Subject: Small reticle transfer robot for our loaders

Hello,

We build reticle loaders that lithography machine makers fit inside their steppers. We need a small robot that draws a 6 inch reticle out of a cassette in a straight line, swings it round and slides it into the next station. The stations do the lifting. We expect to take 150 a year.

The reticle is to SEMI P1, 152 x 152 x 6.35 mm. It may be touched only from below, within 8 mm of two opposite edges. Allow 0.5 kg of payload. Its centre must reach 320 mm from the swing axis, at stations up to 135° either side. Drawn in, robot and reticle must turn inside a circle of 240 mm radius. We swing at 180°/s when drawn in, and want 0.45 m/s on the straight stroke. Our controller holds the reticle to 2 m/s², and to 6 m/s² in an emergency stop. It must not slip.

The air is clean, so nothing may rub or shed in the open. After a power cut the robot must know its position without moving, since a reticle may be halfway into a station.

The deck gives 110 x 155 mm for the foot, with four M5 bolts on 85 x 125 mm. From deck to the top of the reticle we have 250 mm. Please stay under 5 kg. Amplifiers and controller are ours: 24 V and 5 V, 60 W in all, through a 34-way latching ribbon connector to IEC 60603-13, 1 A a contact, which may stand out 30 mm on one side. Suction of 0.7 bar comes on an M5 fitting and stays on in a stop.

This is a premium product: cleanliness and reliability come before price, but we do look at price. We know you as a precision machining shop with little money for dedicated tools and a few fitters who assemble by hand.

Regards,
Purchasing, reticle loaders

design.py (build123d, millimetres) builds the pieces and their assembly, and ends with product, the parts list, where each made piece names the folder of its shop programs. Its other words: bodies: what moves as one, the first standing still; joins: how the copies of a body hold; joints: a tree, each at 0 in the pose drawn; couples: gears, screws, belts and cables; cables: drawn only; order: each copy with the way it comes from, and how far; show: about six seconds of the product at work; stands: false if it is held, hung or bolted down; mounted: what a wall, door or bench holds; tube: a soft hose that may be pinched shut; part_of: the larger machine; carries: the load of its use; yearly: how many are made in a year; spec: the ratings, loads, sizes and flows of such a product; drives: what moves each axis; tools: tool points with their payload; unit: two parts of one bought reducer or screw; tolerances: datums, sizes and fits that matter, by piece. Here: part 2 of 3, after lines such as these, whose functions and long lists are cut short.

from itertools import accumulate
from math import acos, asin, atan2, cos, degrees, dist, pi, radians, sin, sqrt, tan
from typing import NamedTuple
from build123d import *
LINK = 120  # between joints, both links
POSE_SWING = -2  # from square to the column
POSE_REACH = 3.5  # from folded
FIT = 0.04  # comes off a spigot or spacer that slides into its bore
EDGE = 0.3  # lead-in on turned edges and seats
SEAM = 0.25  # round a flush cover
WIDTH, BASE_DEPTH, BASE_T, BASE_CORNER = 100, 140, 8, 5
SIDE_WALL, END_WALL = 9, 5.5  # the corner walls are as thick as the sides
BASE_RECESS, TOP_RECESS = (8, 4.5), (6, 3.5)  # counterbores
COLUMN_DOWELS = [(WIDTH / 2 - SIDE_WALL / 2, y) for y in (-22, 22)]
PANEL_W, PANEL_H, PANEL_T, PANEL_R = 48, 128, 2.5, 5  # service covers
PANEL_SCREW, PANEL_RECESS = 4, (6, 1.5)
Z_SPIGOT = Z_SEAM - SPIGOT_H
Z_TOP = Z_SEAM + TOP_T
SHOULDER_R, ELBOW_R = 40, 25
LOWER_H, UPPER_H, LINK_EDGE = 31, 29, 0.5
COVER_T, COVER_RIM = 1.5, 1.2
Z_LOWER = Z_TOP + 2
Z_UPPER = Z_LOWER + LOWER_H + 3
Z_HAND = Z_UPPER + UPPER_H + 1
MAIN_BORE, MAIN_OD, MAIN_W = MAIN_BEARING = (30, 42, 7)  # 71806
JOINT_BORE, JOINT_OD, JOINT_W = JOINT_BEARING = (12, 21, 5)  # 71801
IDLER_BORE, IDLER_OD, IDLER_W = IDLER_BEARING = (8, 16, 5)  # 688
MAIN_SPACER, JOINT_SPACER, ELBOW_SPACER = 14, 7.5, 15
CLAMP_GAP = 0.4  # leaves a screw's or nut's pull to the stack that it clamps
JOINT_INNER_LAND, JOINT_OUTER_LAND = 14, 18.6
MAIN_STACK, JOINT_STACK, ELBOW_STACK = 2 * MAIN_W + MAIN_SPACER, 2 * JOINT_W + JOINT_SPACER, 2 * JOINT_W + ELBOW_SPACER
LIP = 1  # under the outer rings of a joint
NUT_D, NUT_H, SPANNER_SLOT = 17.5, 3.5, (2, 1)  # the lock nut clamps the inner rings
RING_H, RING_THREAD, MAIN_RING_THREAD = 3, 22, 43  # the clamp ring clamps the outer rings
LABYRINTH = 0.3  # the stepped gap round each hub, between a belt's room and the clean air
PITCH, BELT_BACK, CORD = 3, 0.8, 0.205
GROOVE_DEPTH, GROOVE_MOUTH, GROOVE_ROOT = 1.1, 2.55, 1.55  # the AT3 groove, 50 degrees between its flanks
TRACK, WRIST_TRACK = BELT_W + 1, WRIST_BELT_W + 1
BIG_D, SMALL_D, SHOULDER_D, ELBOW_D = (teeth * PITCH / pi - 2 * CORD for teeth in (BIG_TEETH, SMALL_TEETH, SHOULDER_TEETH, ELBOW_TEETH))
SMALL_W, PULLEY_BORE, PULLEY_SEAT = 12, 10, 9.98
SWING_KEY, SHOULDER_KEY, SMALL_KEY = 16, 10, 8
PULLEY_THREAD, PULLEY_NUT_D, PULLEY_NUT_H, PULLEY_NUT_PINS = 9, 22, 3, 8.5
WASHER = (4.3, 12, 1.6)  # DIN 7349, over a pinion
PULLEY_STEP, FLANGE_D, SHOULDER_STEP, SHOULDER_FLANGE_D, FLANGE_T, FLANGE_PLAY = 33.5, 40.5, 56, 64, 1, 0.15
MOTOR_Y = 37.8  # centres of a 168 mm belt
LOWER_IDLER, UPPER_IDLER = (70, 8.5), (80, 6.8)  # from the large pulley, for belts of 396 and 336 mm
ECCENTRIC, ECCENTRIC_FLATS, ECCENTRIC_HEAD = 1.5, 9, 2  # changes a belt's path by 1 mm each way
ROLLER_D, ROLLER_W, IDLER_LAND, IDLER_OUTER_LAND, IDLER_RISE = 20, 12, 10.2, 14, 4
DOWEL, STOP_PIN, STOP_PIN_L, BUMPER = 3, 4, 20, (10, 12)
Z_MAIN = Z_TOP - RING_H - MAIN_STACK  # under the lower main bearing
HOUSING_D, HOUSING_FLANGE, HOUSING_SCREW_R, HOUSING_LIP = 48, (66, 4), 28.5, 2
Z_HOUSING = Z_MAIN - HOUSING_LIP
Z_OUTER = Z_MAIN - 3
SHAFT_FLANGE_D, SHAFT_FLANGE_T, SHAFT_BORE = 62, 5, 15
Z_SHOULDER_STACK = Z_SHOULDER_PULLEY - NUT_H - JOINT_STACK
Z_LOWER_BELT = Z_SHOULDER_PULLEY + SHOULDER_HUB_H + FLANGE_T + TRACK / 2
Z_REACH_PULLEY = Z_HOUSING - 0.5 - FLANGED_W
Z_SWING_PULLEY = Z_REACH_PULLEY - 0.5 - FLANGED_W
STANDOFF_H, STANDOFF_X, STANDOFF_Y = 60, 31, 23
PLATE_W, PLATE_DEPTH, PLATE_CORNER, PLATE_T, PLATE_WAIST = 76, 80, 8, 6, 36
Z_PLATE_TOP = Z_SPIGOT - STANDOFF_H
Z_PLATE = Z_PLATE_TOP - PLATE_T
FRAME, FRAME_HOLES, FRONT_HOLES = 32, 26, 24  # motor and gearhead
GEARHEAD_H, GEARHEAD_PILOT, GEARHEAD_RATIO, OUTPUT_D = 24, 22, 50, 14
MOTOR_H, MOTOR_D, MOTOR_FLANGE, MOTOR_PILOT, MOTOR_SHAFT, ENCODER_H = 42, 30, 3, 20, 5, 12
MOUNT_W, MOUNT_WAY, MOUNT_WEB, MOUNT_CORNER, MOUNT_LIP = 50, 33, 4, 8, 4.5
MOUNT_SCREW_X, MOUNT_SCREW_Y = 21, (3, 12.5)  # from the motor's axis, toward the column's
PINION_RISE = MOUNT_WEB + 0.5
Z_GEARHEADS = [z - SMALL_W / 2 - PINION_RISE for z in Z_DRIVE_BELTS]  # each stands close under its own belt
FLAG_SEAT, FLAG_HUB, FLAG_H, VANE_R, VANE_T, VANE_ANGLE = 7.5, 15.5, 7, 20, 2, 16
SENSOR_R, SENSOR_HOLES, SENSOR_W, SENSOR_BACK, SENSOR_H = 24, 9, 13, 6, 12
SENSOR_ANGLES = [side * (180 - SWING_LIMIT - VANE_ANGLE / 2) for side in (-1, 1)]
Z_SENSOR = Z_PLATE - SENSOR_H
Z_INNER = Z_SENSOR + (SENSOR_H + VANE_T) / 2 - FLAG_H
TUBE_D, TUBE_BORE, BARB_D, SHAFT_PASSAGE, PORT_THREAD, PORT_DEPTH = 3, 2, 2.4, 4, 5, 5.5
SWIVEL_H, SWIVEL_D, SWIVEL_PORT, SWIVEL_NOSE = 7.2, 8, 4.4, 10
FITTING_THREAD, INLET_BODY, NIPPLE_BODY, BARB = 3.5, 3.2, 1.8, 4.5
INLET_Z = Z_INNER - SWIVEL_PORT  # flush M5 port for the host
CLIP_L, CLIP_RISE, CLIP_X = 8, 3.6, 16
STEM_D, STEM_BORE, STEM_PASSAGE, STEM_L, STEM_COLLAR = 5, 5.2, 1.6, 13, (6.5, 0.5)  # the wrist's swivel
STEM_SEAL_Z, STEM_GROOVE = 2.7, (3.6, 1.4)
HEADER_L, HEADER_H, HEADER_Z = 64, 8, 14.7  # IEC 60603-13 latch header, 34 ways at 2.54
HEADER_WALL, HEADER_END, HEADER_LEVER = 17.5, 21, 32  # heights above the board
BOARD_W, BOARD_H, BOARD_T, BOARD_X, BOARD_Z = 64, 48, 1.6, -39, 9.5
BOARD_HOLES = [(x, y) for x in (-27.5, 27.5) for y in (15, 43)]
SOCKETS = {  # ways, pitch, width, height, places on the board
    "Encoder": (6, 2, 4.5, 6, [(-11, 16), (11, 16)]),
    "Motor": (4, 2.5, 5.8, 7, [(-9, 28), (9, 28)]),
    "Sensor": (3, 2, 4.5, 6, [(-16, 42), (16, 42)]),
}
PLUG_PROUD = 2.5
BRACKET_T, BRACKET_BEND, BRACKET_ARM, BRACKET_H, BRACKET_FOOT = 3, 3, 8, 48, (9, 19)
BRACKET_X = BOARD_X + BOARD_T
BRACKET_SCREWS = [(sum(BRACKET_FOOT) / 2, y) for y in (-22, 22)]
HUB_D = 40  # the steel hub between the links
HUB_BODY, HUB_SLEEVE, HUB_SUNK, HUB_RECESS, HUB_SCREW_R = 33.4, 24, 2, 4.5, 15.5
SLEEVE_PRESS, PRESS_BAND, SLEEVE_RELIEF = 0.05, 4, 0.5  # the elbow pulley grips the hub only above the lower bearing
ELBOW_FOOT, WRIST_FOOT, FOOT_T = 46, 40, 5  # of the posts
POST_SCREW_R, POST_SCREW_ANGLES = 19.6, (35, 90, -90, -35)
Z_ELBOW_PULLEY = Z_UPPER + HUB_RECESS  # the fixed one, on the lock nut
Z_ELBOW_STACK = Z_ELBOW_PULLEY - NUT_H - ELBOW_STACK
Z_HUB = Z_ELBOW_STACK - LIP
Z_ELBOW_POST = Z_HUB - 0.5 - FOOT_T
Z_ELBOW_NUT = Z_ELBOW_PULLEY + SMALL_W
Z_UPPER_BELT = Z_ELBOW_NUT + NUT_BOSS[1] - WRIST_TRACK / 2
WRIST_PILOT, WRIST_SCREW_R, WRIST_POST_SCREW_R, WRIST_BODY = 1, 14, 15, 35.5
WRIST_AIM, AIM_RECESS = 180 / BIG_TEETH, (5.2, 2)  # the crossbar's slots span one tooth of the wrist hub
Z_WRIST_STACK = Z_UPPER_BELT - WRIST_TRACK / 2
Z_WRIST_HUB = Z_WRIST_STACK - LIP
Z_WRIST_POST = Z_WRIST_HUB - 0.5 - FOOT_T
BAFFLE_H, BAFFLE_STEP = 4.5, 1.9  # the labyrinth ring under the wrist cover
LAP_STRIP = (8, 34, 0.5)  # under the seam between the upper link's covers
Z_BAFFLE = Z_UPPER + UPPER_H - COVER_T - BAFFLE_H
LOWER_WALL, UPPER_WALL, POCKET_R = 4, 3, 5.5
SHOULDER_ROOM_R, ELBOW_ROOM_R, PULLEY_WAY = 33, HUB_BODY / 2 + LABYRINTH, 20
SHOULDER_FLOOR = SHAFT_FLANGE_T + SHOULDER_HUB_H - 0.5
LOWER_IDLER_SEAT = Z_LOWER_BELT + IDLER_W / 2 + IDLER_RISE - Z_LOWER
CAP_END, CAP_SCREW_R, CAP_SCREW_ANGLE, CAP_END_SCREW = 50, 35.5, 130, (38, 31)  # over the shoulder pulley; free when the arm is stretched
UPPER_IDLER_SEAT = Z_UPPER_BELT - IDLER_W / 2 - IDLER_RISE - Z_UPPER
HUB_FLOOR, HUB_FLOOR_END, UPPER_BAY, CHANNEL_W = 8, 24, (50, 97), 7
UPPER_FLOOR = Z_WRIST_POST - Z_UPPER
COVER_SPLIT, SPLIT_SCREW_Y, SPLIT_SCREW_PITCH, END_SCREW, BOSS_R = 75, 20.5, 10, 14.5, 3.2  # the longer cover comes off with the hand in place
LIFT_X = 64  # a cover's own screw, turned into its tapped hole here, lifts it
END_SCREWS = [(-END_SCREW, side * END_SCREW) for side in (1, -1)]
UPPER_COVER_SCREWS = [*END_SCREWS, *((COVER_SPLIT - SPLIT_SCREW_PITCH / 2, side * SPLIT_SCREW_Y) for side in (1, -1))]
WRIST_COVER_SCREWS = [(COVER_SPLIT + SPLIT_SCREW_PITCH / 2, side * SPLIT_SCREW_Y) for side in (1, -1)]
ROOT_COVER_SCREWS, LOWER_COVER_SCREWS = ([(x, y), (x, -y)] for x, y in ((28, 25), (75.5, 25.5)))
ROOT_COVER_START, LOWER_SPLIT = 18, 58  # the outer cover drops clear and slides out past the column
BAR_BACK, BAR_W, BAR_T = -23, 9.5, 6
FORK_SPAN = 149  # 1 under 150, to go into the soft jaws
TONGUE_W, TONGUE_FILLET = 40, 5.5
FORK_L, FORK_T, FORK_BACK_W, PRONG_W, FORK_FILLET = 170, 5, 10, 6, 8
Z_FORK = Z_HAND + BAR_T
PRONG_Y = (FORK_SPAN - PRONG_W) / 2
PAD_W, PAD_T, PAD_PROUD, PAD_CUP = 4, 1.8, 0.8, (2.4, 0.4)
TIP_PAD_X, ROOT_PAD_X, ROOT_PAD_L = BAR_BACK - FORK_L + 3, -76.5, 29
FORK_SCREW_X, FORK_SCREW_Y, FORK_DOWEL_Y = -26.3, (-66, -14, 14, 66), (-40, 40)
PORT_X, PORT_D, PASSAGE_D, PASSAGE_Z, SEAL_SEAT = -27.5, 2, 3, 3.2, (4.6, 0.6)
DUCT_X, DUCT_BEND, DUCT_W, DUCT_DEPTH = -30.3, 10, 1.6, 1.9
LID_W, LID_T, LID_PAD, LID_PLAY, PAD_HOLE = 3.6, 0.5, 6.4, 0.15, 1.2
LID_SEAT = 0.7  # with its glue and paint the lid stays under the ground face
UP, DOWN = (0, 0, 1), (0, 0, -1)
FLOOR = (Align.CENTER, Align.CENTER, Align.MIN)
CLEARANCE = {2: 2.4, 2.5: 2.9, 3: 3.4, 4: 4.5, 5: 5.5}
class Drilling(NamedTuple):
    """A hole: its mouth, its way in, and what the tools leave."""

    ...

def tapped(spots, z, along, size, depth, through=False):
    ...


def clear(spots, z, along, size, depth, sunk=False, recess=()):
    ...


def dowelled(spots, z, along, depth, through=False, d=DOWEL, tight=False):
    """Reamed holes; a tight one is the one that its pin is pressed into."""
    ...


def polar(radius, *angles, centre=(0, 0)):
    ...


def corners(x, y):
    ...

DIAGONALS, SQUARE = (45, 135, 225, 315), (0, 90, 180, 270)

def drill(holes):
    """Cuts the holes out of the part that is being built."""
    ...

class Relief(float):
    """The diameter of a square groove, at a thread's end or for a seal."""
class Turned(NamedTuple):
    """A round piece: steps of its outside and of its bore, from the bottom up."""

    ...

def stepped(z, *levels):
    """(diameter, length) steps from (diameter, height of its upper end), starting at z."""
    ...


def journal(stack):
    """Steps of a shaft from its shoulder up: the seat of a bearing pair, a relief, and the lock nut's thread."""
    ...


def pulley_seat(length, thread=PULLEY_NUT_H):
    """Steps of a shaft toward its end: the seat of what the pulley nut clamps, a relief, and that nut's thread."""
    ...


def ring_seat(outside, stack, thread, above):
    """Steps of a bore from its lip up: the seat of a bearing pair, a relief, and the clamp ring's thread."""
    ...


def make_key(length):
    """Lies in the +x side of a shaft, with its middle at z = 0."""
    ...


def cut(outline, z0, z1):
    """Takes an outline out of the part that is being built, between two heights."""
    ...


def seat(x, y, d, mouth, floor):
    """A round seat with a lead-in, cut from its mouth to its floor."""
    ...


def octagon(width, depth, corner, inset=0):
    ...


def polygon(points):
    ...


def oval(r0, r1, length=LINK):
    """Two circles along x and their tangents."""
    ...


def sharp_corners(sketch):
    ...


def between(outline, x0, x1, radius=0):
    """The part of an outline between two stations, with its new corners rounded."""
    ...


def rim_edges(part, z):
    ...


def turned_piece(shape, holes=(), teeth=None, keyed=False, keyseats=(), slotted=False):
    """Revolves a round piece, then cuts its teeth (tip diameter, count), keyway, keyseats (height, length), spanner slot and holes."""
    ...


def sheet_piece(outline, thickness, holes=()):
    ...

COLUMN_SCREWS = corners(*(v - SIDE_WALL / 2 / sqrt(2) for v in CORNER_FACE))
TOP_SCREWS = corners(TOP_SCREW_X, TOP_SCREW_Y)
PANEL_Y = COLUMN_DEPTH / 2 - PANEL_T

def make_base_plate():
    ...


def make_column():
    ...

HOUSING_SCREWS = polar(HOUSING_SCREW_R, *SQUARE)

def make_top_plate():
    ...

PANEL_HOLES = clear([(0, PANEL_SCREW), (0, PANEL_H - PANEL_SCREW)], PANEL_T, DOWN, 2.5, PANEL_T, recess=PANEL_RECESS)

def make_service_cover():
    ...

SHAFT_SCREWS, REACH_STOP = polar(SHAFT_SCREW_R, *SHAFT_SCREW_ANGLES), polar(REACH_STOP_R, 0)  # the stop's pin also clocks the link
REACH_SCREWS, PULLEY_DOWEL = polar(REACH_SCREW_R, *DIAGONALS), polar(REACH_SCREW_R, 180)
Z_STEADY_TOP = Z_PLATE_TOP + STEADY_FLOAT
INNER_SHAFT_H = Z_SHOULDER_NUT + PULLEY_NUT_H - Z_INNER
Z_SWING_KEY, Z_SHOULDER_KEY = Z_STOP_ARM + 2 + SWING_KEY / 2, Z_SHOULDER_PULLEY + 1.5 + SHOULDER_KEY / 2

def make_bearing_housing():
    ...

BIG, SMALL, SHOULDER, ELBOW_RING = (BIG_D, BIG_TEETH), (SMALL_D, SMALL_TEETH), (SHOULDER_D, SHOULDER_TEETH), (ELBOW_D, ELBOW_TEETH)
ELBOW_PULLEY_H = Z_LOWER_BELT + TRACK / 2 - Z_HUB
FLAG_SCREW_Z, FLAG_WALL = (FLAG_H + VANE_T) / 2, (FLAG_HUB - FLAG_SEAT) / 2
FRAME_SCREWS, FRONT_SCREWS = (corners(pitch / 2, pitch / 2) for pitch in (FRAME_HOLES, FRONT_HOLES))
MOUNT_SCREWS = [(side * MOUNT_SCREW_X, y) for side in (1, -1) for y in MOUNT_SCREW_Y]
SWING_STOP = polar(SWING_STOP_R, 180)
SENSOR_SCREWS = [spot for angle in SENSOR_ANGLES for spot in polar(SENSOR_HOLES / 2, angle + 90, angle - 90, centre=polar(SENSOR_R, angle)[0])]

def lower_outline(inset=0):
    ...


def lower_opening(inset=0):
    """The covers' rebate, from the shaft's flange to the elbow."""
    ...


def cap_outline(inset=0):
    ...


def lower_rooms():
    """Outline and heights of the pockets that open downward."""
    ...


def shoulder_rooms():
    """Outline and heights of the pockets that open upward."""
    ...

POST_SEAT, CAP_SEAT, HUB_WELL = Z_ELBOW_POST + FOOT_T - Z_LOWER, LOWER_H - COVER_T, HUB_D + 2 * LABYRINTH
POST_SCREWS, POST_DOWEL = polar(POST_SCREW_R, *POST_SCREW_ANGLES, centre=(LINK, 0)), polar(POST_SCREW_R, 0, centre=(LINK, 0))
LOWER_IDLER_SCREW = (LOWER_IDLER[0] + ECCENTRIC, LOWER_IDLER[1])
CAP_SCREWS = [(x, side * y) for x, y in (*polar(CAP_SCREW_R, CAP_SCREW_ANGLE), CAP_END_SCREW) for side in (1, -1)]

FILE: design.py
LOWER_HOLES = [
    *tapped(ROOT_COVER_SCREWS, COVER_T, UP, 2, SHOULDER_FLOOR - COVER_T, True),
    *tapped(LOWER_COVER_SCREWS, COVER_T, UP, 2, 5.5),
    *clear(SHAFT_SCREWS, SHOULDER_FLOOR, DOWN, 3, SHOULDER_FLOOR - SHAFT_FLANGE_T, sunk=True),
    *tapped(CAP_SCREWS, CAP_SEAT, DOWN, 2, 5.5),
    *dowelled(REACH_STOP, SHAFT_FLANGE_T, UP, SHOULDER_FLOOR - SHAFT_FLANGE_T, True, STOP_PIN),
    *tapped(POST_SCREWS, POST_SEAT, UP, 2.5, 6),
    *dowelled(POST_DOWEL, POST_SEAT, UP, 3, tight=True),
    *tapped([LOWER_IDLER_SCREW], LOWER_IDLER_SEAT, UP, 3, 5.8),
]


def make_lower_link():
    with BuildPart() as link:
        extrude(lower_outline(), amount=LOWER_H, dir=UP)
        chamfer(rim_edges(link, 0) + rim_edges(link, LOWER_H), LINK_EDGE)
        for room in lower_rooms() + shoulder_rooms():
            cut(*room)
        seat(0, 0, SHAFT_FLANGE_D, 0, SHAFT_FLANGE_T)
        Cylinder(PULLEY_WAY / 2, SHOULDER_FLOOR, align=FLOOR, mode=Mode.SUBTRACT)
        seat(LINK, 0, ELBOW_FOOT, COVER_T, POST_SEAT)
        seat(LINK, 0, HUB_WELL, LOWER_H, LOWER_H - HUB_SUNK)
        seat(LINK, 0, 2 * ELBOW_ROOM_R, LOWER_H - HUB_SUNK, LOWER_IDLER_SEAT)
        drill(LOWER_HOLES)
    return link.part


SHOULDER_CAP_HOLES = [*clear(CAP_SCREWS, COVER_T, DOWN, 2, COVER_T, sunk=True), *tapped(polar(CAP_SCREW_R, 180), COVER_T, DOWN, 2, COVER_T, True)]
ROOT_COVER_HOLES, LOWER_COVER_HOLES = (clear(screws, 0, UP, 2, COVER_T, sunk=True) for screws in (ROOT_COVER_SCREWS, LOWER_COVER_SCREWS))


def make_shoulder_cap():
    """Closes the way to the shoulder pulley and its belt. It fits one way only, and a screw in its tapped hole lifts it."""
    return sheet_piece(cap_outline(SEAM), COVER_T, SHOULDER_CAP_HOLES)


def root_cover_outline():
    with BuildSketch() as sketch:
        add(between(lower_opening(SEAM), 0, LOWER_SPLIT - SEAM / 2))
        Circle(SHAFT_FLANGE_D / 2 + SEAM, mode=Mode.SUBTRACT)
    return sketch.sketch


def lower_cover_outline():
    return between(lower_opening(SEAM), LOWER_SPLIT + SEAM / 2, 2 * LINK)


def make_root_cover():
    return sheet_piece(root_cover_outline(), COVER_T, ROOT_COVER_HOLES)


def make_lower_cover():
    return sheet_piece(lower_cover_outline(), COVER_T, LOWER_COVER_HOLES)


def foot_port(foot):
    """From the hose nipple in a post's foot to its axis."""
    return Drilling((-foot / 2, 0, FOOT_T / 2), (1, 0, 0), 2.5, foot / 2, tap=3, tap_depth=FITTING_THREAD + 1)


ELBOW_POST = Turned([(ELBOW_FOOT - FIT, FOOT_T), (JOINT_INNER_LAND, Z_ELBOW_STACK - Z_ELBOW_POST - FOOT_T), *journal(ELBOW_STACK), *pulley_seat(SMALL_W + CLAMP_GAP)])
ELBOW_PASSAGE = Drilling((0, 0, ELBOW_POST.height), DOWN, 4.2, ELBOW_POST.height - FOOT_T / 2, tap=PORT_THREAD, tap_depth=PORT_DEPTH)
ELBOW_POST_HOLES = [*clear(polar(POST_SCREW_R, *POST_SCREW_ANGLES), 0, UP, 2.5, FOOT_T, sunk=True), *dowelled(polar(POST_SCREW_R, 0), 0, UP, FOOT_T, True), foot_port(ELBOW_FOOT)]
Z_ELBOW_KEY = Z_ELBOW_PULLEY + 1.5 + SMALL_KEY / 2
ELBOW_KEYSEAT = (Z_ELBOW_KEY - Z_ELBOW_POST, SMALL_KEY)

ELBOW_HUB = Turned(
    stepped(
        Z_HUB,
        (HUB_SLEEVE - SLEEVE_RELIEF, Z_HUB + ELBOW_PULLEY_H - PRESS_BAND),
        (HUB_SLEEVE + SLEEVE_PRESS, Z_HUB + ELBOW_PULLEY_H),
        (HUB_BODY, Z_LOWER + LOWER_H - HUB_SUNK + LABYRINTH),
        (HUB_D - FIT, Z_UPPER + HUB_RECESS),
    ),
    [(JOINT_OUTER_LAND, LIP), *ring_seat(JOINT_OD, ELBOW_STACK, RING_THREAD, NUT_H)],
)
HUB_SCREWS, HUB_DOWEL = polar(HUB_SCREW_R, *SQUARE), polar(HUB_SCREW_R, 45)
ELBOW_HUB_HOLES = [*tapped(HUB_SCREWS, ELBOW_HUB.height, DOWN, 3, 5.5), *dowelled(HUB_DOWEL, ELBOW_HUB.height, DOWN, 3, tight=True)]


def make_elbow_post():
    return turned_piece(ELBOW_POST, [ELBOW_PASSAGE, *ELBOW_POST_HOLES], keyseats=[ELBOW_KEYSEAT])


def make_elbow_hub():
    return turned_piece(ELBOW_HUB, ELBOW_HUB_HOLES)


# ================================================================ upper link and wrist
def upper_outline(inset=0):
    return oval(ELBOW_R - inset, ELBOW_R - inset)


def upper_room(x0=None, x1=None):
    """The inside of the upper link, or its part between two stations."""
    with BuildSketch() as sketch:
        add(upper_outline(UPPER_WALL))
        with Locations(*END_SCREWS):
            Circle(BOSS_R, mode=Mode.SUBTRACT)
        for x, y in WRIST_COVER_SCREWS:
            with Locations(((LIFT_X + x) / 2, y)):
                SlotCenterToCenter(x - LIFT_X, 2 * BOSS_R, mode=Mode.SUBTRACT)
        if x0:
            with Locations((x0, 0)):
                Rectangle((x1 or 2 * LINK) - x0, 2 * ELBOW_R, align=(Align.MIN, Align.CENTER), mode=Mode.INTERSECT)
        fillet(sharp_corners(sketch), POCKET_R)
    return sketch.sketch


def upper_rooms():
    """Outline, floor and top of each pocket."""
    with BuildSketch() as channel:
        with Locations(((UPPER_BAY[1] - 8 + LINK) / 2, 0)):
            SlotCenterToCenter(LINK - UPPER_BAY[1] + 8, CHANNEL_W)
    return [
        (upper_outline(COVER_RIM), UPPER_H - COVER_T, UPPER_H),
        (upper_room(), HUB_FLOOR, UPPER_H - COVER_T),
        (upper_room(HUB_FLOOR_END), UPPER_IDLER_SEAT, HUB_FLOOR),
        (upper_room(*UPPER_BAY), UPPER_FLOOR, UPPER_IDLER_SEAT),
        (channel.sketch, UPPER_FLOOR, UPPER_IDLER_SEAT),
    ]


WRIST_POST_SCREWS = polar(WRIST_POST_SCREW_R, *DIAGONALS, centre=(LINK, 0))
UPPER_IDLER_SCREW = (LINK - UPPER_IDLER[0] - ECCENTRIC, -UPPER_IDLER[1])
UPPER_HOLES = [
    *tapped(UPPER_COVER_SCREWS + WRIST_COVER_SCREWS, UPPER_H - COVER_T, DOWN, 2, 5.5),
    *clear(HUB_SCREWS, HUB_FLOOR, DOWN, 3, HUB_FLOOR - HUB_RECESS, sunk=True),
    *tapped([UPPER_IDLER_SCREW], UPPER_IDLER_SEAT, DOWN, 3, UPPER_IDLER_SEAT, True),
    *dowelled(HUB_DOWEL, HUB_RECESS, UP, HUB_FLOOR - HUB_RECESS, True),
    *clear(WRIST_POST_SCREWS, 0, UP, 3, UPPER_FLOOR, sunk=True),
]


def make_upper_link():
    with BuildPart() as link:
        extrude(upper_outline(), amount=UPPER_H, dir=UP)
        chamfer(rim_edges(link, 0) + rim_edges(link, UPPER_H), LINK_EDGE)
        for room in upper_rooms():
            cut(*room)
        seat(0, 0, HUB_D, 0, HUB_RECESS)
        seat(LINK, 0, WRIST_FOOT, UPPER_IDLER_SEAT, UPPER_FLOOR)
        Cylinder(PULLEY_WAY / 2, HUB_FLOOR, align=FLOOR, mode=Mode.SUBTRACT)
        drill(UPPER_HOLES)
    return link.part


UPPER_COVER_HOLES, WRIST_COVER_HOLES = (clear(screws, COVER_T, DOWN, 2, COVER_T, sunk=True) for screws in (UPPER_COVER_SCREWS, WRIST_COVER_SCREWS))
UPPER_COVER_HOLES += tapped([(LIFT_X, SPLIT_SCREW_Y)], COVER_T, DOWN, 2, COVER_T, True)


def upper_cover_outline(side):
    """The cover on the elbow's (-1) or the wrist's (1) side of the split."""
    with BuildSketch() as sketch:
        add(upper_outline(COVER_RIM + SEAM))
        with Locations((LINK, 0)):
            Circle(PULLEY_STEP / 2 + 0.75, mode=Mode.SUBTRACT)
        with Locations((COVER_SPLIT + side * (LINK + SEAM) / 2, 0)):
            Rectangle(LINK, LINK, mode=Mode.INTERSECT)
    return sketch.sketch


def make_upper_cover():
    return sheet_piece(upper_cover_outline(-1), COVER_T, UPPER_COVER_HOLES)


def make_wrist_cover():
    return sheet_piece(upper_cover_outline(1), COVER_T, WRIST_COVER_HOLES)


def lap_outline():
    with BuildSketch() as sketch:
        RectangleRounded(*LAP_STRIP[:2], 1)
    return sketch.sketch


def make_lap_strip():
    return sheet_piece(lap_outline(), LAP_STRIP[2])


WRIST_POST = Turned([(WRIST_FOOT - FIT, FOOT_T), (JOINT_INNER_LAND, Z_WRIST_STACK - Z_WRIST_POST - FOOT_T), *journal(JOINT_STACK)])
WRIST_PASSAGE = Drilling((0, 0, WRIST_POST.height), DOWN, STEM_BORE, WRIST_POST.height - FOOT_T / 2 - 0.6, reamed=True, sink=STEM_BORE + 1)
WRIST_POST_HOLES = [*tapped(polar(WRIST_POST_SCREW_R, *DIAGONALS), 0, UP, 3, FOOT_T, True), foot_port(WRIST_FOOT)]

Z_WRIST_TOP = Z_HAND + WRIST_PILOT
WRIST_HUB = Turned(
    stepped(Z_WRIST_HUB, (PULLEY_STEP, Z_WRIST_STACK), (BIG_D, Z_WRIST_STACK + WRIST_TRACK), (WRIST_BODY, Z_BAFFLE + BAFFLE_STEP - LABYRINTH), (PULLEY_STEP - FIT, Z_WRIST_TOP)),
    [(JOINT_OUTER_LAND, LIP), *ring_seat(JOINT_OD, JOINT_STACK, RING_THREAD, Z_WRIST_TOP - Z_WRIST_STACK - JOINT_STACK)],
)
WRIST_SCREWS = polar(WRIST_SCREW_R, *DIAGONALS)
WRIST_HUB_HOLES = tapped(WRIST_SCREWS, WRIST_HUB.height, DOWN, 2.5, 6)
LABYRINTH_RING = Turned(
    [(2 * (ELBOW_R - UPPER_WALL) - 0.1, BAFFLE_H)], stepped(0, (WRIST_BODY + 2 * LABYRINTH, BAFFLE_STEP), (PULLEY_STEP + 2 * LABYRINTH, BAFFLE_H)), 0.2
)


def make_wrist_post():
    return turned_piece(WRIST_POST, [WRIST_PASSAGE, *WRIST_POST_HOLES])


def make_wrist_hub():
    return turned_piece(WRIST_HUB, WRIST_HUB_HOLES, BIG)


def make_labyrinth_ring():
    """Bonded under the wrist cover; the link's wall centres it."""
    return turned_piece(LABYRINTH_RING)


# ================================================================ hand
FORK_SCREWS, FORK_DOWELS = [(FORK_SCREW_X, y) for y in FORK_SCREW_Y], [(FORK_SCREW_X, y) for y in FORK_DOWEL_Y]
BAR_FRONT = BAR_BACK - BAR_W
BAR_HOLES = [
    *tapped(FORK_SCREWS, BAR_T, DOWN, 2.5, 3.7),
    *dowelled(FORK_DOWELS, BAR_T, DOWN, 3, tight=True),
    Drilling((PORT_X, 0, BAR_T), DOWN, PORT_D, BAR_T - PASSAGE_Z, recess=SEAL_SEAT),
    *dowelled([(0, 0)], WRIST_PILOT, UP, BAR_T - WRIST_PILOT, True, STEM_D),
    Drilling((BAR_FRONT, 0, PASSAGE_Z), (1, 0, 0), PASSAGE_D, -BAR_FRONT - 1),
]
Z_STEM = Z_FORK - STEM_L
VACUUM_STEM = Turned(
    stepped(
        0,
        (STEM_D - FIT, STEM_SEAL_Z - STEM_GROOVE[1] / 2),
        (Relief(STEM_GROOVE[0]), STEM_SEAL_Z + STEM_GROOVE[1] / 2),
        (STEM_D - FIT, Z_WRIST_TOP - Z_STEM - STEM_COLLAR[1]),
        (STEM_COLLAR[0], Z_WRIST_TOP - Z_STEM),
        (STEM_D - FIT, STEM_L),
    ),
    edge=0.2,
)
STEM_PORT_Z = Z_HAND + PASSAGE_Z - Z_STEM
STEM_HOLES = [Drilling((0, 0, 0), UP, STEM_PASSAGE, STEM_PORT_Z + 0.5), Drilling((-STEM_D / 2, 0, STEM_PORT_Z), (1, 0, 0), STEM_PASSAGE, STEM_D / 2)]


def make_vacuum_stem():
    """Bonded into the crossbar with its port to the passage; its O-ring turns in the wrist post."""
    return turned_piece(VACUUM_STEM, STEM_HOLES)


def aiming_slots(width):
    with BuildSketch() as sketch:
        with PolarLocations(WRIST_SCREW_R, len(DIAGONALS), DIAGONALS[0]):
            SlotCenterToCenter(2 * WRIST_SCREW_R * radians(WRIST_AIM), width, rotation=90)
    return sketch.sketch


def crossbar_outline():
    with BuildSketch() as sketch:
        with Locations((BAR_BACK, 0)):
            Rectangle(BAR_W, FORK_SPAN, align=(Align.MAX, Align.CENTER))
        Rectangle(-BAR_BACK, TONGUE_W, align=(Align.MAX, Align.CENTER))
        Circle(TONGUE_W / 2)
        fillet([v for v in sketch.vertices() if dist((v.X, abs(v.Y)), (BAR_BACK, TONGUE_W / 2)) < 0.01], TONGUE_FILLET)
    return sketch.sketch


def make_crossbar():
    """Turns on the wrist hub's pilot to aim the fork; four screws from above clamp it there."""
    with BuildPart() as bar:
        extrude(crossbar_outline(), amount=BAR_T)
        seat(0, 0, PULLEY_STEP, 0, WRIST_PILOT)
        cut(aiming_slots(CLEARANCE[2.5]), 0, BAR_T)
        cut(aiming_slots(AIM_RECESS[0]), BAR_T - AIM_RECESS[1], BAR_T)
        drill(BAR_HOLES)
    return bar.part


def fork_outline():
    with BuildSketch() as sketch:
        with Locations((BAR_BACK, 0)):
            Rectangle(FORK_L, FORK_SPAN, align=(Align.MAX, Align.CENTER))
        with Locations((BAR_BACK - FORK_BACK_W - FORK_L, 0)):
            RectangleRounded(2 * FORK_L, FORK_SPAN - 2 * PRONG_W, FORK_FILLET, mode=Mode.SUBTRACT)
    return sketch.sketch


def duct_outline(width, port_d):
    """Runs from the port along the fork's back and out to both tips."""
    with BuildSketch() as sketch:
        with Locations((DUCT_X - FORK_L, 0)):
            RectangleRounded(2 * FORK_L + width, 2 * PRONG_Y + width, DUCT_BEND + width / 2)
            RectangleRounded(2 * FORK_L - width, 2 * PRONG_Y - width, DUCT_BEND - width / 2, mode=Mode.SUBTRACT)
        with Locations((TIP_PAD_X, 0)):
            Rectangle(FORK_L, FORK_SPAN, align=(Align.MIN, Align.CENTER), mode=Mode.INTERSECT)
        with Locations((TIP_PAD_X, PRONG_Y), (TIP_PAD_X, -PRONG_Y)):
            Circle(width / 2)
        with Locations(((DUCT_X + PORT_X) / 2, 0)):
            SlotCenterToCenter(PORT_X - DUCT_X, min(width, port_d))
        with Locations((PORT_X, 0)):
            Circle(port_d / 2)
    return sketch.sketch


TIP_PADS, ROOT_PADS = ([(x, PRONG_Y), (x, -PRONG_Y)] for x in (TIP_PAD_X, ROOT_PAD_X))
PAD_FLOOR = FORK_T + PAD_PROUD - PAD_T
FORK_HOLES = [
    *clear(FORK_SCREWS, FORK_T, DOWN, 2.5, FORK_T, sunk=True),
    *[Drilling((x, y, 0), UP, DOWEL + 0.1, FORK_T, True, sink=DOWEL + 0.7) for x, y in FORK_DOWELS],  # room for the growth in hardening
    *[Drilling((x, y, PAD_FLOOR), DOWN, PAD_HOLE, PAD_FLOOR - DUCT_DEPTH, True) for x, y in TIP_PADS + ROOT_PADS],
]


def pad_pockets():
    with BuildSketch() as sketch:
        with Locations(*TIP_PADS):
            Circle(PAD_W / 2)
        with Locations(*ROOT_PADS):
            SlotOverall(ROOT_PAD_L, PAD_W)
    return sketch.sketch


def make_fork():
    with BuildPart() as fork:
        extrude(fork_outline(), amount=FORK_T)
        cut(duct_outline(LID_W, LID_PAD), 0, LID_SEAT)
        cut(duct_outline(DUCT_W, PORT_D), LID_SEAT, DUCT_DEPTH)
        cut(pad_pockets(), PAD_FLOOR, FORK_T)
        drill(FORK_HOLES)
    return fork.part


def make_duct_lid():
    with BuildPart() as lid:
        extrude(duct_outline(LID_W - 2 * LID_PLAY, LID_PAD - 2 * LID_PLAY), amount=LID_T)
        with Locations((PORT_X, 0)):
            Hole(PORT_D / 2)
    return lid.part


TIP_PAD = Turned([(PAD_W - 0.06, PAD_T)], [(PAD_HOLE, PAD_T - PAD_CUP[1]), PAD_CUP], 0)


def make_tip_pad():
    return turned_piece(TIP_PAD)


def root_pad_outline(width):
    with BuildSketch() as sketch:
        SlotCenterToCenter(ROOT_PAD_L - PAD_W, width)
    return sketch.sketch


ROOT_PAD_HOLES = [Drilling((0, 0, PAD_T - PAD_CUP[1]), DOWN, PAD_HOLE, PAD_T - PAD_CUP[1], True)]


def make_root_pad():
    with BuildPart() as pad:
        extrude(root_pad_outline(TIP_PAD.outside[0][0]), amount=PAD_T)
        cut(root_pad_outline(PAD_CUP[0]), PAD_T - PAD_CUP[1], PAD_T)
        drill(ROOT_PAD_HOLES)
    return pad.part


# ================================================================ bought parts
KEYS = {"cap": {2: 1.5, 3: 2.5, 4: 3}, "button": {2.5: 1.5, 3: 2}, "sunk": {2: 1.3, 2.5: 1.5, 3: 2}, "set": {3: 1.5}}
CAP_HEADS, BUTTON_HEADS = {2: 3.8, 3: 5.5, 4: 7}, {2.5: (4.7, 1.4), 3: (5.7, 1.65)}


def make_screw(kind, d, length):
    tip = [(0, -length), (0.38 * d, -length), (d / 2, 0.12 * d - length)]
    top = {"cap": d, "button": BUTTON_HEADS.get(d, (0, 0))[1]}.get(kind, 0)
    with BuildPart() as screw:
        with BuildSketch(Plane.XZ):
            with BuildLine():
                if kind == "cap":
                    Polyline(*tip, (d / 2, 0), (CAP_HEADS[d] / 2, 0), (CAP_HEADS[d] / 2, 0.9 * d), (CAP_HEADS[d] / 2 - 0.1 * d, d), (0, d), close=True)
                elif kind == "button":
                    r = BUTTON_HEADS[d][0] / 2
                    Polyline((0.4 * d, top), (0, top), *tip, (d / 2, 0), (r, 0), (r, 0.15 * top))
                    RadiusArc((r, 0.15 * top), (0.4 * d, top), -1.2 * r)
                elif kind == "sunk":
                    Polyline(*tip, (d / 2, -0.62 * d), (1.12 * d, 0), (0, 0), close=True)
                else:
                    Polyline(*tip, (d / 2, 0), (0, 0), close=True)
            make_face()
        revolve(axis=Axis.Z)
        with BuildSketch(Plane.XY.offset(top)):
            RegularPolygon(KEYS[kind][d] / 2, 6, major_radius=False)
        extrude(amount=-0.45 * d, mode=Mode.SUBTRACT)
    return screw.part


def make_dowel(d, length):
    return turned_piece(Turned([(d, length)]))


def make_washer(bore, outside, thickness):
    return turned_piece(Turned([(outside, thickness)], [(bore, thickness)], 0))


def make_bearing_rings(bore, outside, width):
    race = bore + 0.32 * (outside - bore)
    inner = [(bore / 2 + EDGE, 0), (race / 2, 0), (race / 2, width), (bore / 2 + EDGE, width), (bore / 2, width - EDGE), (bore / 2, EDGE)]
    outer = [(race / 2 + 0.2, 0), (outside / 2 - EDGE, 0), (outside / 2, EDGE), (outside / 2, width - EDGE), (outside / 2 - EDGE, width), (race / 2 + 0.2, width)]
    rings = []
    for points in (inner, outer):
        with BuildPart() as ring:
            with BuildSketch(Plane.XZ):
                Polygon(*points, align=None)
            revolve(axis=Axis.Z)
        rings.append(ring.part)
    return rings


def belt_spans(wheels):
    """Ends of the straight spans, anticlockwise round wheels (centre, radius); a negative radius bears on the back."""
    spans = []
    for (a, ra), (b, rb) in zip(wheels, wheels[1:] + wheels[:1]):
        side = degrees(atan2(b[1] - a[1], b[0] - a[0]) - acos((ra - rb) / dist(a, b)))
        spans.append((polar(ra, side, centre=a)[0], polar(rb, side, centre=b)[0]))
    return spans


def belt_loop(wheels, grow):
    spans = belt_spans([(centre, r + grow) for centre, r in wheels])
    with BuildSketch() as sketch:
        with BuildLine():
            for (a, b), (c, _) in zip(spans, spans[1:] + spans[:1]):
                Line(a, b)
                TangentArc(b, c, tangent=Vector(b) - Vector(a))
        make_face()
    return sketch.sketch

def make_belt(width, large_d, small_d, centres, idler=None):
    """The teeth that lie in the pulleys' grooves are left out"""
    wheels = [((0, 0), large_d / 2), ((centres, 0), small_d / 2), *([(idler, -ROLLER_D / 2 - BELT_BACK)] if idler else [])]
    margins = [sqrt(2 * max(r, 0) * GROOVE_DEPTH) + GROOVE_MOUTH for _, r in wheels]
    teeth = []
    for (a, b), first, last in zip(belt_spans(wheels), margins, margins[1:] + margins[:1]):
        way = Vector(b) - Vector(a)
        count = int((way.length - first - last) / PITCH) + 1
        teeth += [Location(Vector(a) + way.normalized() * (first + k * PITCH), degrees(atan2(way.Y, way.X))) for k in range(count)]
    with BuildPart() as belt:
        with BuildSketch():
            add(belt_loop(wheels, BELT_BACK))
            add(belt_loop(wheels, 0), mode=Mode.SUBTRACT)
            with Locations(*teeth):
                Polygon((-GROOVE_MOUTH / 2, -0.1), (GROOVE_MOUTH / 2, -0.1), (GROOVE_ROOT / 2, GROOVE_DEPTH), (-GROOVE_ROOT / 2, GROOVE_DEPTH), align=None)
        extrude(amount=width / 2, both=True)
    return belt.part


def frame_outline():
    return polygon(octagon(FRAME, FRAME, 1))


GEARHEAD_THREADS = [*tapped(FRONT_SCREWS, 0, DOWN, 3, 7), *tapped(FRAME_SCREWS, -GEARHEAD_H, UP, 3, 7)]


def make_gearhead():
    """Case with the circular spline and the output bearing; its origin is the mounting face."""
    with BuildPart() as case:
        extrude(frame_outline(), amount=-GEARHEAD_H)
        Cylinder(GEARHEAD_PILOT / 2 - 0.01, 3, align=FLOOR)
        with Locations((0, 0, -GEARHEAD_H)):
            Cylinder(MOTOR_PILOT / 2 + 0.4, GEARHEAD_H - 6, align=FLOOR, mode=Mode.SUBTRACT)
            Cylinder(OUTPUT_D / 2 + 0.05, GEARHEAD_H + 3, align=FLOOR, mode=Mode.SUBTRACT)
        drill(GEARHEAD_THREADS)
    return case.part


OUTPUT_START, OUTPUT_END, OUTPUT_KEY = 3 - GEARHEAD_H, PINION_RISE + SMALL_W - CLAMP_GAP, PINION_RISE + SMALL_W / 2
OUTPUT_THREAD = tapped([(0, 0)], OUTPUT_END, DOWN, 4, 9.5)


def make_gearhead_output():
    """Flexspline and keyed output shaft."""
    cup = stepped(OUTPUT_START, (MOTOR_PILOT + 0.6, -6.1), (OUTPUT_D, PINION_RISE), (PULLEY_SEAT, OUTPUT_END))
    with BuildPart() as output:
        add(Pos(0, 0, OUTPUT_START) * turned_piece(Turned(cup), keyseats=[(OUTPUT_KEY - OUTPUT_START, SMALL_KEY)]))
        drill(OUTPUT_THREAD)
        with Locations((0, 0, OUTPUT_START)):
            Cylinder(MOTOR_PILOT / 2 - 0.5, 12, align=FLOOR, mode=Mode.SUBTRACT)
    return output.part


def make_wave_generator():
    with BuildPart() as cam:
        with BuildSketch(Plane.XY.offset(OUTPUT_START)):
            Ellipse(MOTOR_PILOT / 2 - 0.6, MOTOR_PILOT / 2 - 1)
            add(motor_shaft_outline(MOTOR_SHAFT + 0.025), mode=Mode.SUBTRACT)
        extrude(amount=7)
    return cam.part


def motor_shaft_outline(d=MOTOR_SHAFT):
    with BuildSketch() as sketch:
        Circle(d / 2)
        with Locations((MOTOR_SHAFT - 0.5, 0)):
            Rectangle(MOTOR_SHAFT, MOTOR_SHAFT, mode=Mode.SUBTRACT)
    return sketch.sketch


POWER_OUTLET, ENCODER_OUTLET, OUTLET_PROUD = ENCODER_H + 4 - MOTOR_H, 6 - MOTOR_H, 2


def make_motor():
    """Stator and encoder; its origin is the flange's face, and its leads leave toward +y."""
    with BuildPart() as motor:
        extrude(frame_outline(), amount=-MOTOR_FLANGE)
        Cylinder(MOTOR_PILOT / 2 + 0.38, 2, align=FLOOR)
        with Locations((0, 0, -MOTOR_H)):
            Cylinder(MOTOR_D / 2 - 1, ENCODER_H, align=FLOOR)
        with Locations((0, 0, ENCODER_H - MOTOR_H)):
            Cylinder(MOTOR_D / 2, MOTOR_H - ENCODER_H, align=FLOOR)
        with Locations((0, 0, POWER_OUTLET), (0, 0, ENCODER_OUTLET)):
            Cylinder(3, MOTOR_D / 2 + OUTLET_PROUD, rotation=(-90, 0, 0), align=FLOOR)
        with Locations((0, 0, -26)):
            Cylinder(7.3, 21, align=FLOOR, mode=Mode.SUBTRACT)
        with Locations((0, 0, -34)):
            Cylinder(MOTOR_SHAFT / 2 + 0.03, 36, align=FLOOR, mode=Mode.SUBTRACT)
        drill(clear(FRAME_SCREWS, 0, DOWN, 3, MOTOR_FLANGE))
    return motor.part


def make_rotor():
    with BuildPart() as rotor:
        add(Pos(0, 0, -33.9) * turned_piece(Turned([(MOTOR_SHAFT, 8), (14, 20.8), (MOTOR_SHAFT, 7.6)], edge=0)))
        extrude(motor_shaft_outline(), amount=10)
    return rotor.part


def make_photosensor():
    """Its slot opens toward -x."""
    with BuildPart() as sensor:
        Box(SENSOR_BACK, SENSOR_W, SENSOR_H, align=FLOOR)
        with Locations((-SENSOR_BACK, 0, 0), (-SENSOR_BACK, 0, SENSOR_H - 3.5)):
            Box(SENSOR_BACK, 5, 3.5, align=FLOOR)
        drill(clear([(0, -SENSOR_HOLES / 2), (0, SENSOR_HOLES / 2)], 0, UP, 2, SENSOR_H))
    return sensor.part


def make_standoff():
    with BuildPart() as standoff:
        with BuildSketch():
            RegularPolygon(3.5, 6, major_radius=False)
        extrude(amount=STANDOFF_H)
        Cylinder(2, STANDOFF_H + 6, align=FLOOR)
        drill(tapped([(0, 0)], 0, UP, 4, 9))
    return standoff.part


def make_header():
    """Stands on the board's underside, so it grows toward -z; +y is up."""
    down = (Align.CENTER, Align.CENTER, Align.MAX)
    mouth, lever_w, hook = 48.6, 5, 7.4 - HEADER_LEVER
    with BuildPart() as header:
        Box(HEADER_L, HEADER_H, HEADER_WALL, align=down)
        with GridLocations((HEADER_L + mouth) / 2 + 1, 0, 2, 1):
            Box((HEADER_L - mouth) / 2 - 1, HEADER_H, HEADER_END, align=down)
        with Locations((0, 0, 8 - HEADER_WALL)):
            Box(mouth, HEADER_H - 1.8, 9, align=down, mode=Mode.SUBTRACT)
            with Locations((0, HEADER_H / 2)):  # polarising slot
                Box(4.5, 2, 9, align=down, mode=Mode.SUBTRACT)
            with GridLocations(2.54, 2.54, 17, 2):
                Box(0.64, 0.64, 6, align=down)
        with BuildSketch(Plane.XZ):  # ejector levers, with their hooks
            outer, inner = HEADER_L / 2, HEADER_L / 2 - lever_w
            Polygon((outer, 1 - HEADER_END), (inner + 1.5, 1 - HEADER_END), (inner + 1.5, hook), (inner - 2, hook), (inner - 2, hook - 2), (inner + 1, -HEADER_LEVER), (outer, -HEADER_LEVER), align=None)
            mirror(about=Plane.YZ)
        extrude(amount=1.7, both=True)
        chamfer(header.edges().filter_by(Axis.X).group_by(Axis.Z)[0], 0.7)
        with Locations(*[(x, HEADER_H / 2, z) for x in (-28.5, 28.5) for z in (7 - HEADER_END, 1.6 - HEADER_END)]):  # pivot pins
            Cylinder(0.8, 1.6, rotation=(90, 0, 0), mode=Mode.SUBTRACT)
    return header.part


def make_socket(ways, pitch, width, height, _places):
    with BuildPart() as socket:
        Box((ways + 1) * pitch, width, height, align=FLOOR)
        add(make_plug(ways, pitch, width, height, _places), mode=Mode.SUBTRACT)
    return socket.part


def make_plug(ways, pitch, width, height, _places):
    with BuildPart() as plug:
        with Locations((0, 0, 1.5)):
            Box((ways + 1) * pitch - 1.4, width - 1.4, height + PLUG_PROUD - 1.5, align=FLOOR)
            with Locations((0, width / 2 - 0.7)):  # key
                Box(pitch, 1.4, height - 1.5, align=FLOOR)
    return plug.part


def make_barb(thread, flats, body):
    """A barbed fitting for the tube; its thread points to -z."""
    with BuildPart() as fitting:
        with BuildSketch():
            RegularPolygon(flats / 2, 6, major_radius=False)
        extrude(amount=body)
        add(Pos(0, 0, -FITTING_THREAD) * turned_piece(Turned([(thread, FITTING_THREAD + 1), (TUBE_BORE, body + BARB - 1)], edge=0.2)))
        with Locations((0, 0, body + BARB - 2)):
            Cone(BARB_D / 2, TUBE_BORE / 2, 2, align=FLOOR)
        Cylinder(0.7, 20, mode=Mode.SUBTRACT)
    return fitting.part


SWIVEL_NECK, SWIVEL_NUT, SWIVEL_CAP = 4, 1.7, 0.5


def make_swivel_stem():
    """Screws into a shaft's end; its thread points to -z."""
    levels = [(PORT_THREAD, 1), (SWIVEL_NECK, SWIVEL_PORT - 1), (SWIVEL_NECK - 1, SWIVEL_PORT + 1), (SWIVEL_NECK, SWIVEL_H - SWIVEL_CAP), (SWIVEL_NECK + 2, SWIVEL_H)]
    with BuildPart() as stem:
        with BuildSketch():
            RegularPolygon(3.5, 6, major_radius=False)
        extrude(amount=SWIVEL_NUT)
        add(Pos(0, 0, -FITTING_THREAD) * turned_piece(Turned(stepped(-FITTING_THREAD, *levels), edge=0)))
        with Locations((0, 0, -FITTING_THREAD)):
            Cylinder(0.8, FITTING_THREAD + SWIVEL_PORT + 0.8, align=FLOOR, mode=Mode.SUBTRACT)
        with Locations((0, 0, SWIVEL_PORT)):
            Cylinder(0.7, SWIVEL_NECK, rotation=(0, 90, 0), mode=Mode.SUBTRACT)
    return stem.part


def make_swivel_body():
    """Turns on its stem, sealed above and below the port; its barb points to +x."""
    with BuildPart() as body:
        with Locations((0, 0, SWIVEL_NUT + 0.2)):
            Cylinder(SWIVEL_D / 2, SWIVEL_H - SWIVEL_NUT - SWIVEL_CAP - 0.4, align=FLOOR)
        with Locations(Plane.YZ * Pos(0, SWIVEL_PORT)):
            Cylinder(TUBE_D / 2, SWIVEL_NOSE - BARB, align=FLOOR)
            Cylinder(TUBE_BORE / 2, SWIVEL_NOSE, align=FLOOR)
            with Locations((0, 0, SWIVEL_NOSE - 2)):
                Cone(BARB_D / 2, TUBE_BORE / 2, 2, align=FLOOR)
            Cylinder(0.7, SWIVEL_NOSE, align=FLOOR, mode=Mode.SUBTRACT)
        Cylinder(SWIVEL_NECK / 2, SWIVEL_H, align=FLOOR, mode=Mode.SUBTRACT)
    return body.part


def make_tube(end, drop=0, high=(), low=()):
    """Runs along x from a swivel's barb to a fitting's, by stations at the height of the one and of the other. Nothing twists it."""
    ends = [(SWIVEL_NOSE - BARB, 0), (SWIVEL_NOSE, 0)], [(end - BARB, 0), (end, 0)]
    stations = [*(Vector(x, y, SWIVEL_PORT) for x, y in (*ends[0], *high)), *(Vector(x, y, SWIVEL_PORT - drop) for x, y in (*low, *ends[1]))]
    with BuildPart() as tube:
        with BuildLine() as path:
            for a, b in zip(stations, stations[1:]):
                if (a.Y, a.Z) == (b.Y, b.Z):
                    Line(a, b)
                else:
                    lead = Vector((b - a).length / 3, 0, 0)
                    Bezier(a, a + lead, b - lead, b)
        with BuildSketch(Plane(stations[0], z_dir=(1, 0, 0))):
            Circle(TUBE_D / 2)
            Circle(TUBE_BORE / 2, mode=Mode.SUBTRACT)
        sweep(path=path.line)
    return tube.part


def make_inlet_tube():
    return make_tube(WIDTH / 2 - SIDE_WALL - INLET_BODY)


def make_lower_tube():
    """Over the shoulder pulley, down between the belt's spans, and past the idler."""
    drop = Z_INNER + INNER_SHAFT_H + SWIVEL_PORT - Z_ELBOW_POST - FOOT_T / 2
    return make_tube(LINK - ELBOW_FOOT / 2 - NIPPLE_BODY, drop, high=[(SHOULDER_D / 2 - 2, 0)], low=[(LOWER_IDLER[0] - 4, -11)])


def make_upper_tube():
    """Over the idler, and down between the belt's spans."""
    drop = Z_ELBOW_NUT + PULLEY_NUT_H + SWIVEL_PORT - Z_WRIST_POST - FOOT_T / 2
    return make_tube(LINK - WRIST_FOOT / 2 - NIPPLE_BODY, drop, high=[(CLIP_X + CLIP_L / 2, 0), (UPPER_BAY[0], 6)])


PLUG = Turned([(PASSAGE_D - FIT, 3)], edge=0.2)
BUMPER_SLEEVE = Turned([BUMPER], [(STOP_PIN - 0.3, BUMPER[1])], 0)


def make_tube_clip():
    """A saddle under a cover: it drops over the tube next to a swivel, and takes that round with the link."""
    with BuildPart() as clip:
        Box(CLIP_L, CLIP_L, CLIP_RISE + 2, align=FLOOR)
        with Locations((0, 0, CLIP_RISE)):
            Cylinder(TUBE_D / 2 + 0.1, CLIP_L, rotation=(0, 90, 0), mode=Mode.SUBTRACT)
            Box(CLIP_L, TUBE_D + 0.2, CLIP_RISE, align=FLOOR, mode=Mode.SUBTRACT)
    return clip.part


def make_o_ring(bore):
    with BuildPart() as ring:
        Torus(bore / 2 + 0.5, 0.5)
    return ring.part


# ================================================================ assembly
SWING = Rot(0, 0, POSE_SWING)
LOWER = SWING * Rot(0, 0, -90 - POSE_REACH)
UPPER = LOWER * Pos(LINK, 0) * Rot(0, 0, 180 + 2 * POSE_REACH)
HAND = UPPER * Pos(LINK, 0) * Rot(0, 0, -90 - POSE_REACH)
ELBOW, WRIST = LOWER * Pos(LINK, 0), UPPER * Pos(LINK, 0)
FIXED, FLIP = Pos(0, 0, 0), Rot(180, 0, 0)
BOARD = Plane((BOARD_X, 0, BOARD_Z), x_dir=(0, 1, 0), z_dir=(1, 0, 0)).location
PANELS = [Rot(0, 0, turn) * Plane.XZ.offset(PANEL_Y).location * Pos(0, BASE_T) for turn in (0, 180)]
DRIVES = [Pos(0, MOTOR_Y) * Rot(0, 0, 180), Pos(0, -MOTOR_Y)]  # swing, reach
GEARHEADS = [drive * Pos(0, 0, z) for drive, z in zip(DRIVES, Z_GEARHEADS)]
MOTORS = [gearhead * Pos(0, 0, -GEARHEAD_H) for gearhead in GEARHEADS]
PINIONS = [gearhead * Pos(0, 0, PINION_RISE) for gearhead in GEARHEADS]
FLAG = SWING * Pos(0, 0, Z_INNER + FLAG_H) * Rot(0, 180, 0)
STACKS = [Pos(0, 0, Z_SHOULDER_STACK), ELBOW * Pos(0, 0, Z_ELBOW_STACK), WRIST * Pos(0, 0, Z_WRIST_STACK)]
STACK_TOPS = [stack * Pos(0, 0, height) for stack, height in zip(STACKS, (JOINT_STACK, ELBOW_STACK, JOINT_STACK))]
JOINT_BEARINGS = [place for stack, top in zip(STACKS, STACK_TOPS) for place in (stack, top * Pos(0, 0, -JOINT_W))]
SPACERS = [stack * Pos(0, 0, JOINT_W) for stack in STACKS]
ARM_BELTS = [LOWER * Pos(0, 0, Z_LOWER_BELT), WRIST * Rot(0, 0, 180) * Pos(0, 0, Z_UPPER_BELT)]
IDLERS = [ARM_BELTS[0] * Pos(*LOWER_IDLER) * FLIP, ARM_BELTS[1] * Pos(*UPPER_IDLER)]
IDLER_BEARINGS = [*(idler * Pos(0, 0, -IDLER_W / 2) for idler in IDLERS), Pos(0, 0, Z_STEADY_TOP - IDLER_W)]
SENSORS = [Rot(0, 0, angle) * Pos(SENSOR_R, 0, Z_SENSOR) for angle in SENSOR_ANGLES]
INLET = Pos(WIDTH / 2 - SIDE_WALL, 0, INLET_Z) * Rot(0, -90, 0)
SWIVELS = [Pos(0, 0, Z_INNER) * FLIP, LOWER * Pos(0, 0, Z_INNER + INNER_SHAFT_H), UPPER * Pos(0, 0, Z_ELBOW_NUT + PULLEY_NUT_H)]
NIPPLES = [post * Pos(-foot / 2, 0, z + FOOT_T / 2) * Rot(0, -90, 0) for post, foot, z in ((ELBOW, ELBOW_FOOT, Z_ELBOW_POST), (WRIST, WRIST_FOOT, Z_WRIST_POST))]
PLUGS = {kind: [BOARD * Pos(x, y, BOARD_T) for x, y in sizes[4]] for kind, sizes in SOCKETS.items()}


def at(body, spots, z, turn=FIXED):
    return [body * Pos(x, y, z) * turn for x, y in spots]


# Places of the screws, pins and keys, by what they hold. Screws, nuts and clamp rings in the drives and the arm take a low-outgassing thread locker.
FASTENERS = {
    "Cap screw M4x12": {
        "base": at(FIXED, COLUMN_SCREWS, BASE_RECESS[1], FLIP),
        "drive plate": at(FIXED, corners(STANDOFF_X, STANDOFF_Y), Z_PLATE, FLIP),
    },
    "Cap screw M4x10": {
        "housing": at(FIXED, HOUSING_SCREWS, Z_SPIGOT - HOUSING_FLANGE[1], FLIP),
        **{f"pinion {k}": [pinion * Pos(0, 0, SMALL_W + WASHER[2])] for k, pinion in enumerate(PINIONS, 1)},
    },
    "Cap screw M3x16": {use: [idler * Pos(ECCENTRIC, 0, IDLER_W / 2 + ECCENTRIC_HEAD)] for use, idler in zip(("lower idler", "upper idler"), IDLERS)},
    "Cap screw M3x12": {
        "top plate": at(FIXED, TOP_SCREWS, Z_TOP - TOP_RECESS[1]),
        "mounts": [place for drive in DRIVES for place in at(drive, MOUNT_SCREWS, Z_PLATE, FLIP)],
    },
    "Cap screw M3x8": {
        **{f"motor {k}": at(motor, FRAME_SCREWS, -MOTOR_FLANGE, FLIP) for k, motor in enumerate(MOTORS, 1)},
        "bracket": at(Pos(BRACKET_X, 0), BRACKET_SCREWS, BASE_T + BRACKET_T),
    },
    "Cap screw M2x16": {"sensors": at(FIXED, SENSOR_SCREWS, Z_SENSOR, FLIP)},
    "Button screw M2.5x5": {"panels": [panel * Pos(*hole.at[:2], PANEL_T - PANEL_RECESS[1]) for panel in PANELS for hole in PANEL_HOLES]},
    "Button screw M2.5x8": {"crossbar": at(HAND, WRIST_SCREWS, Z_FORK - AIM_RECESS[1])},
    "Button screw M3x5": {"board": at(BOARD, BOARD_HOLES, 0, FLIP)},
    "Button screw M3x20": {"reach pulley": at(LOWER, REACH_SCREWS, Z_REACH_PULLEY, FLIP)},
    "Countersunk screw M2x6": {
        "root cover": at(LOWER, ROOT_COVER_SCREWS, Z_LOWER, FLIP),
        "lower cover": at(LOWER, LOWER_COVER_SCREWS, Z_LOWER, FLIP),
        "shoulder cap": at(LOWER, CAP_SCREWS, Z_LOWER + LOWER_H),
        "upper cover": at(UPPER, UPPER_COVER_SCREWS, Z_UPPER + UPPER_H),
        "wrist cover": at(UPPER, WRIST_COVER_SCREWS, Z_UPPER + UPPER_H),
    },
    "Countersunk screw M2.5x8": {"fork": at(HAND, FORK_SCREWS, Z_FORK + FORK_T)},
    "Countersunk screw M3x8": {
        "lower link": at(LOWER, SHAFT_SCREWS, Z_LOWER + SHOULDER_FLOOR),
        "upper link": at(UPPER, HUB_SCREWS, Z_UPPER + HUB_FLOOR),
        "wrist post": at(UPPER, WRIST_POST_SCREWS, Z_UPPER, FLIP),
    },
    "Countersunk screw M3x10": {f"gearhead {k}": at(gearhead, FRONT_SCREWS, MOUNT_WEB) for k, gearhead in enumerate(GEARHEADS, 1)},
    "Countersunk screw M2.5x10": {"elbow post": at(LOWER, POST_SCREWS, Z_ELBOW_POST, FLIP)},
    "Set screw M3x4": {"flag": [FLAG * Pos(FLAG_HUB / 2, 0, FLAG_SCREW_Z) * Rot(0, 90, 0)]},
    "Set screw M3x6": {
        f"jacks {k}": at(drive, [(side * MOUNT_SCREW_X, MOTOR_Y - PLATE_DEPTH / 2 - 6) for side in (1, -1)], Z_PLATE + PLATE_T / 2, Rot(90, 0, 0))
        for k, drive in enumerate(DRIVES, 1)
    },
    "Dowel 3x6": {
        "column dowels": at(FIXED, COLUMN_DOWELS, BASE_T - 3),
        "post dowel": at(LOWER, POST_DOWEL, Z_LOWER + POST_SEAT - 3),
        "hub dowel": at(UPPER, HUB_DOWEL, Z_UPPER + HUB_RECESS - 3),
        "fork dowels": at(HAND, FORK_DOWELS, Z_FORK - 3),
    },
    "Dowel 3x12": {"pulley dowel": at(LOWER, PULLEY_DOWEL, Z_OUTER + 4 - 12)},
    "Stop pin 4x20": {
        "swing stop": at(FIXED, SWING_STOP, Z_PLATE_TOP + BUMPER[1] - STOP_PIN_L),
        "reach stop": at(LOWER, REACH_STOP, Z_LOWER + SHOULDER_FLOOR + BUMPER[1] - STOP_PIN_L),
    },
    "Key 3x3x16": {"swing key": [SWING * Pos(0, 0, Z_SWING_KEY)]},
    "Key 3x3x10": {"shoulder key": [SWING * Pos(0, 0, Z_SHOULDER_KEY)]},
    "Key 3x3x8": {
        **{f"pinion key {k}": [gearhead * Pos(0, 0, OUTPUT_KEY)] for k, gearhead in enumerate(GEARHEADS, 1)},
        "elbow key": [ELBOW * Pos(0, 0, Z_ELBOW_KEY)],
    },
}
STANDARDS = {
    "Cap": ("cap", "ISO4762"),
    "Button": ("button", "ISO7380"),
    "Countersunk": ("sunk", "ISO10642"),
    "Set": ("set", "ISO4026"),
    "Dowel": ("dowel", "ISO2338"),
    "Stop": ("dowel", "hardened dowel pin ISO 8734"),
    "Key": ("key", "parallel key DIN 6885 A"),
}


def fasteners(name):
    kind = STANDARDS[name.split()[0]][0]
    d, *_, length = map(float, name.split()[-1].lstrip("M").split("x"))
    piece = make_key(length) if kind == "key" else make_dowel(d, length) if kind == "dowel" else make_screw(kind, d, length)
    return placed(piece, [place for places in FASTENERS[name].values() for place in places])


def placed(piece, places):
    return [place * piece for place in places]


if __name__ == "__main__":
    main_inner, main_outer = make_bearing_rings(*MAIN_BEARING)
    joint_inner, joint_outer = make_bearing_rings(*JOINT_BEARING)
    small_inner, small_outer = make_bearing_rings(*IDLER_BEARING)
    main_places = [Pos(0, 0, Z_MAIN + z) for z in (0, MAIN_W + MAIN_SPACER)]
    flange_places = [*(Pos(0, 0, z + rise) for z in (Z_SWING_PULLEY, Z_REACH_PULLEY) for rise in (0, FLANGE_T + TRACK)), WRIST * Pos(0, 0, Z_WRIST_HUB)]
    assembly = Compound(
        children=[
            Pos(0, 0, 0) * make_base_plate(),  # Base plate-1
            Pos(0, 0, BASE_T) * make_column(),  # Column-1
            Pos(0, 0, Z_SPIGOT) * make_top_plate(),  # Top plate-1
            *placed(make_service_cover(), PANELS),  # Service cover
            Pos(0, 0, Z_HOUSING) * make_bearing_housing(),  # Bearing housing-1
            *placed(main_inner, main_places),  # Main bearing inner
            *placed(main_outer, main_places),  # Main bearing outer
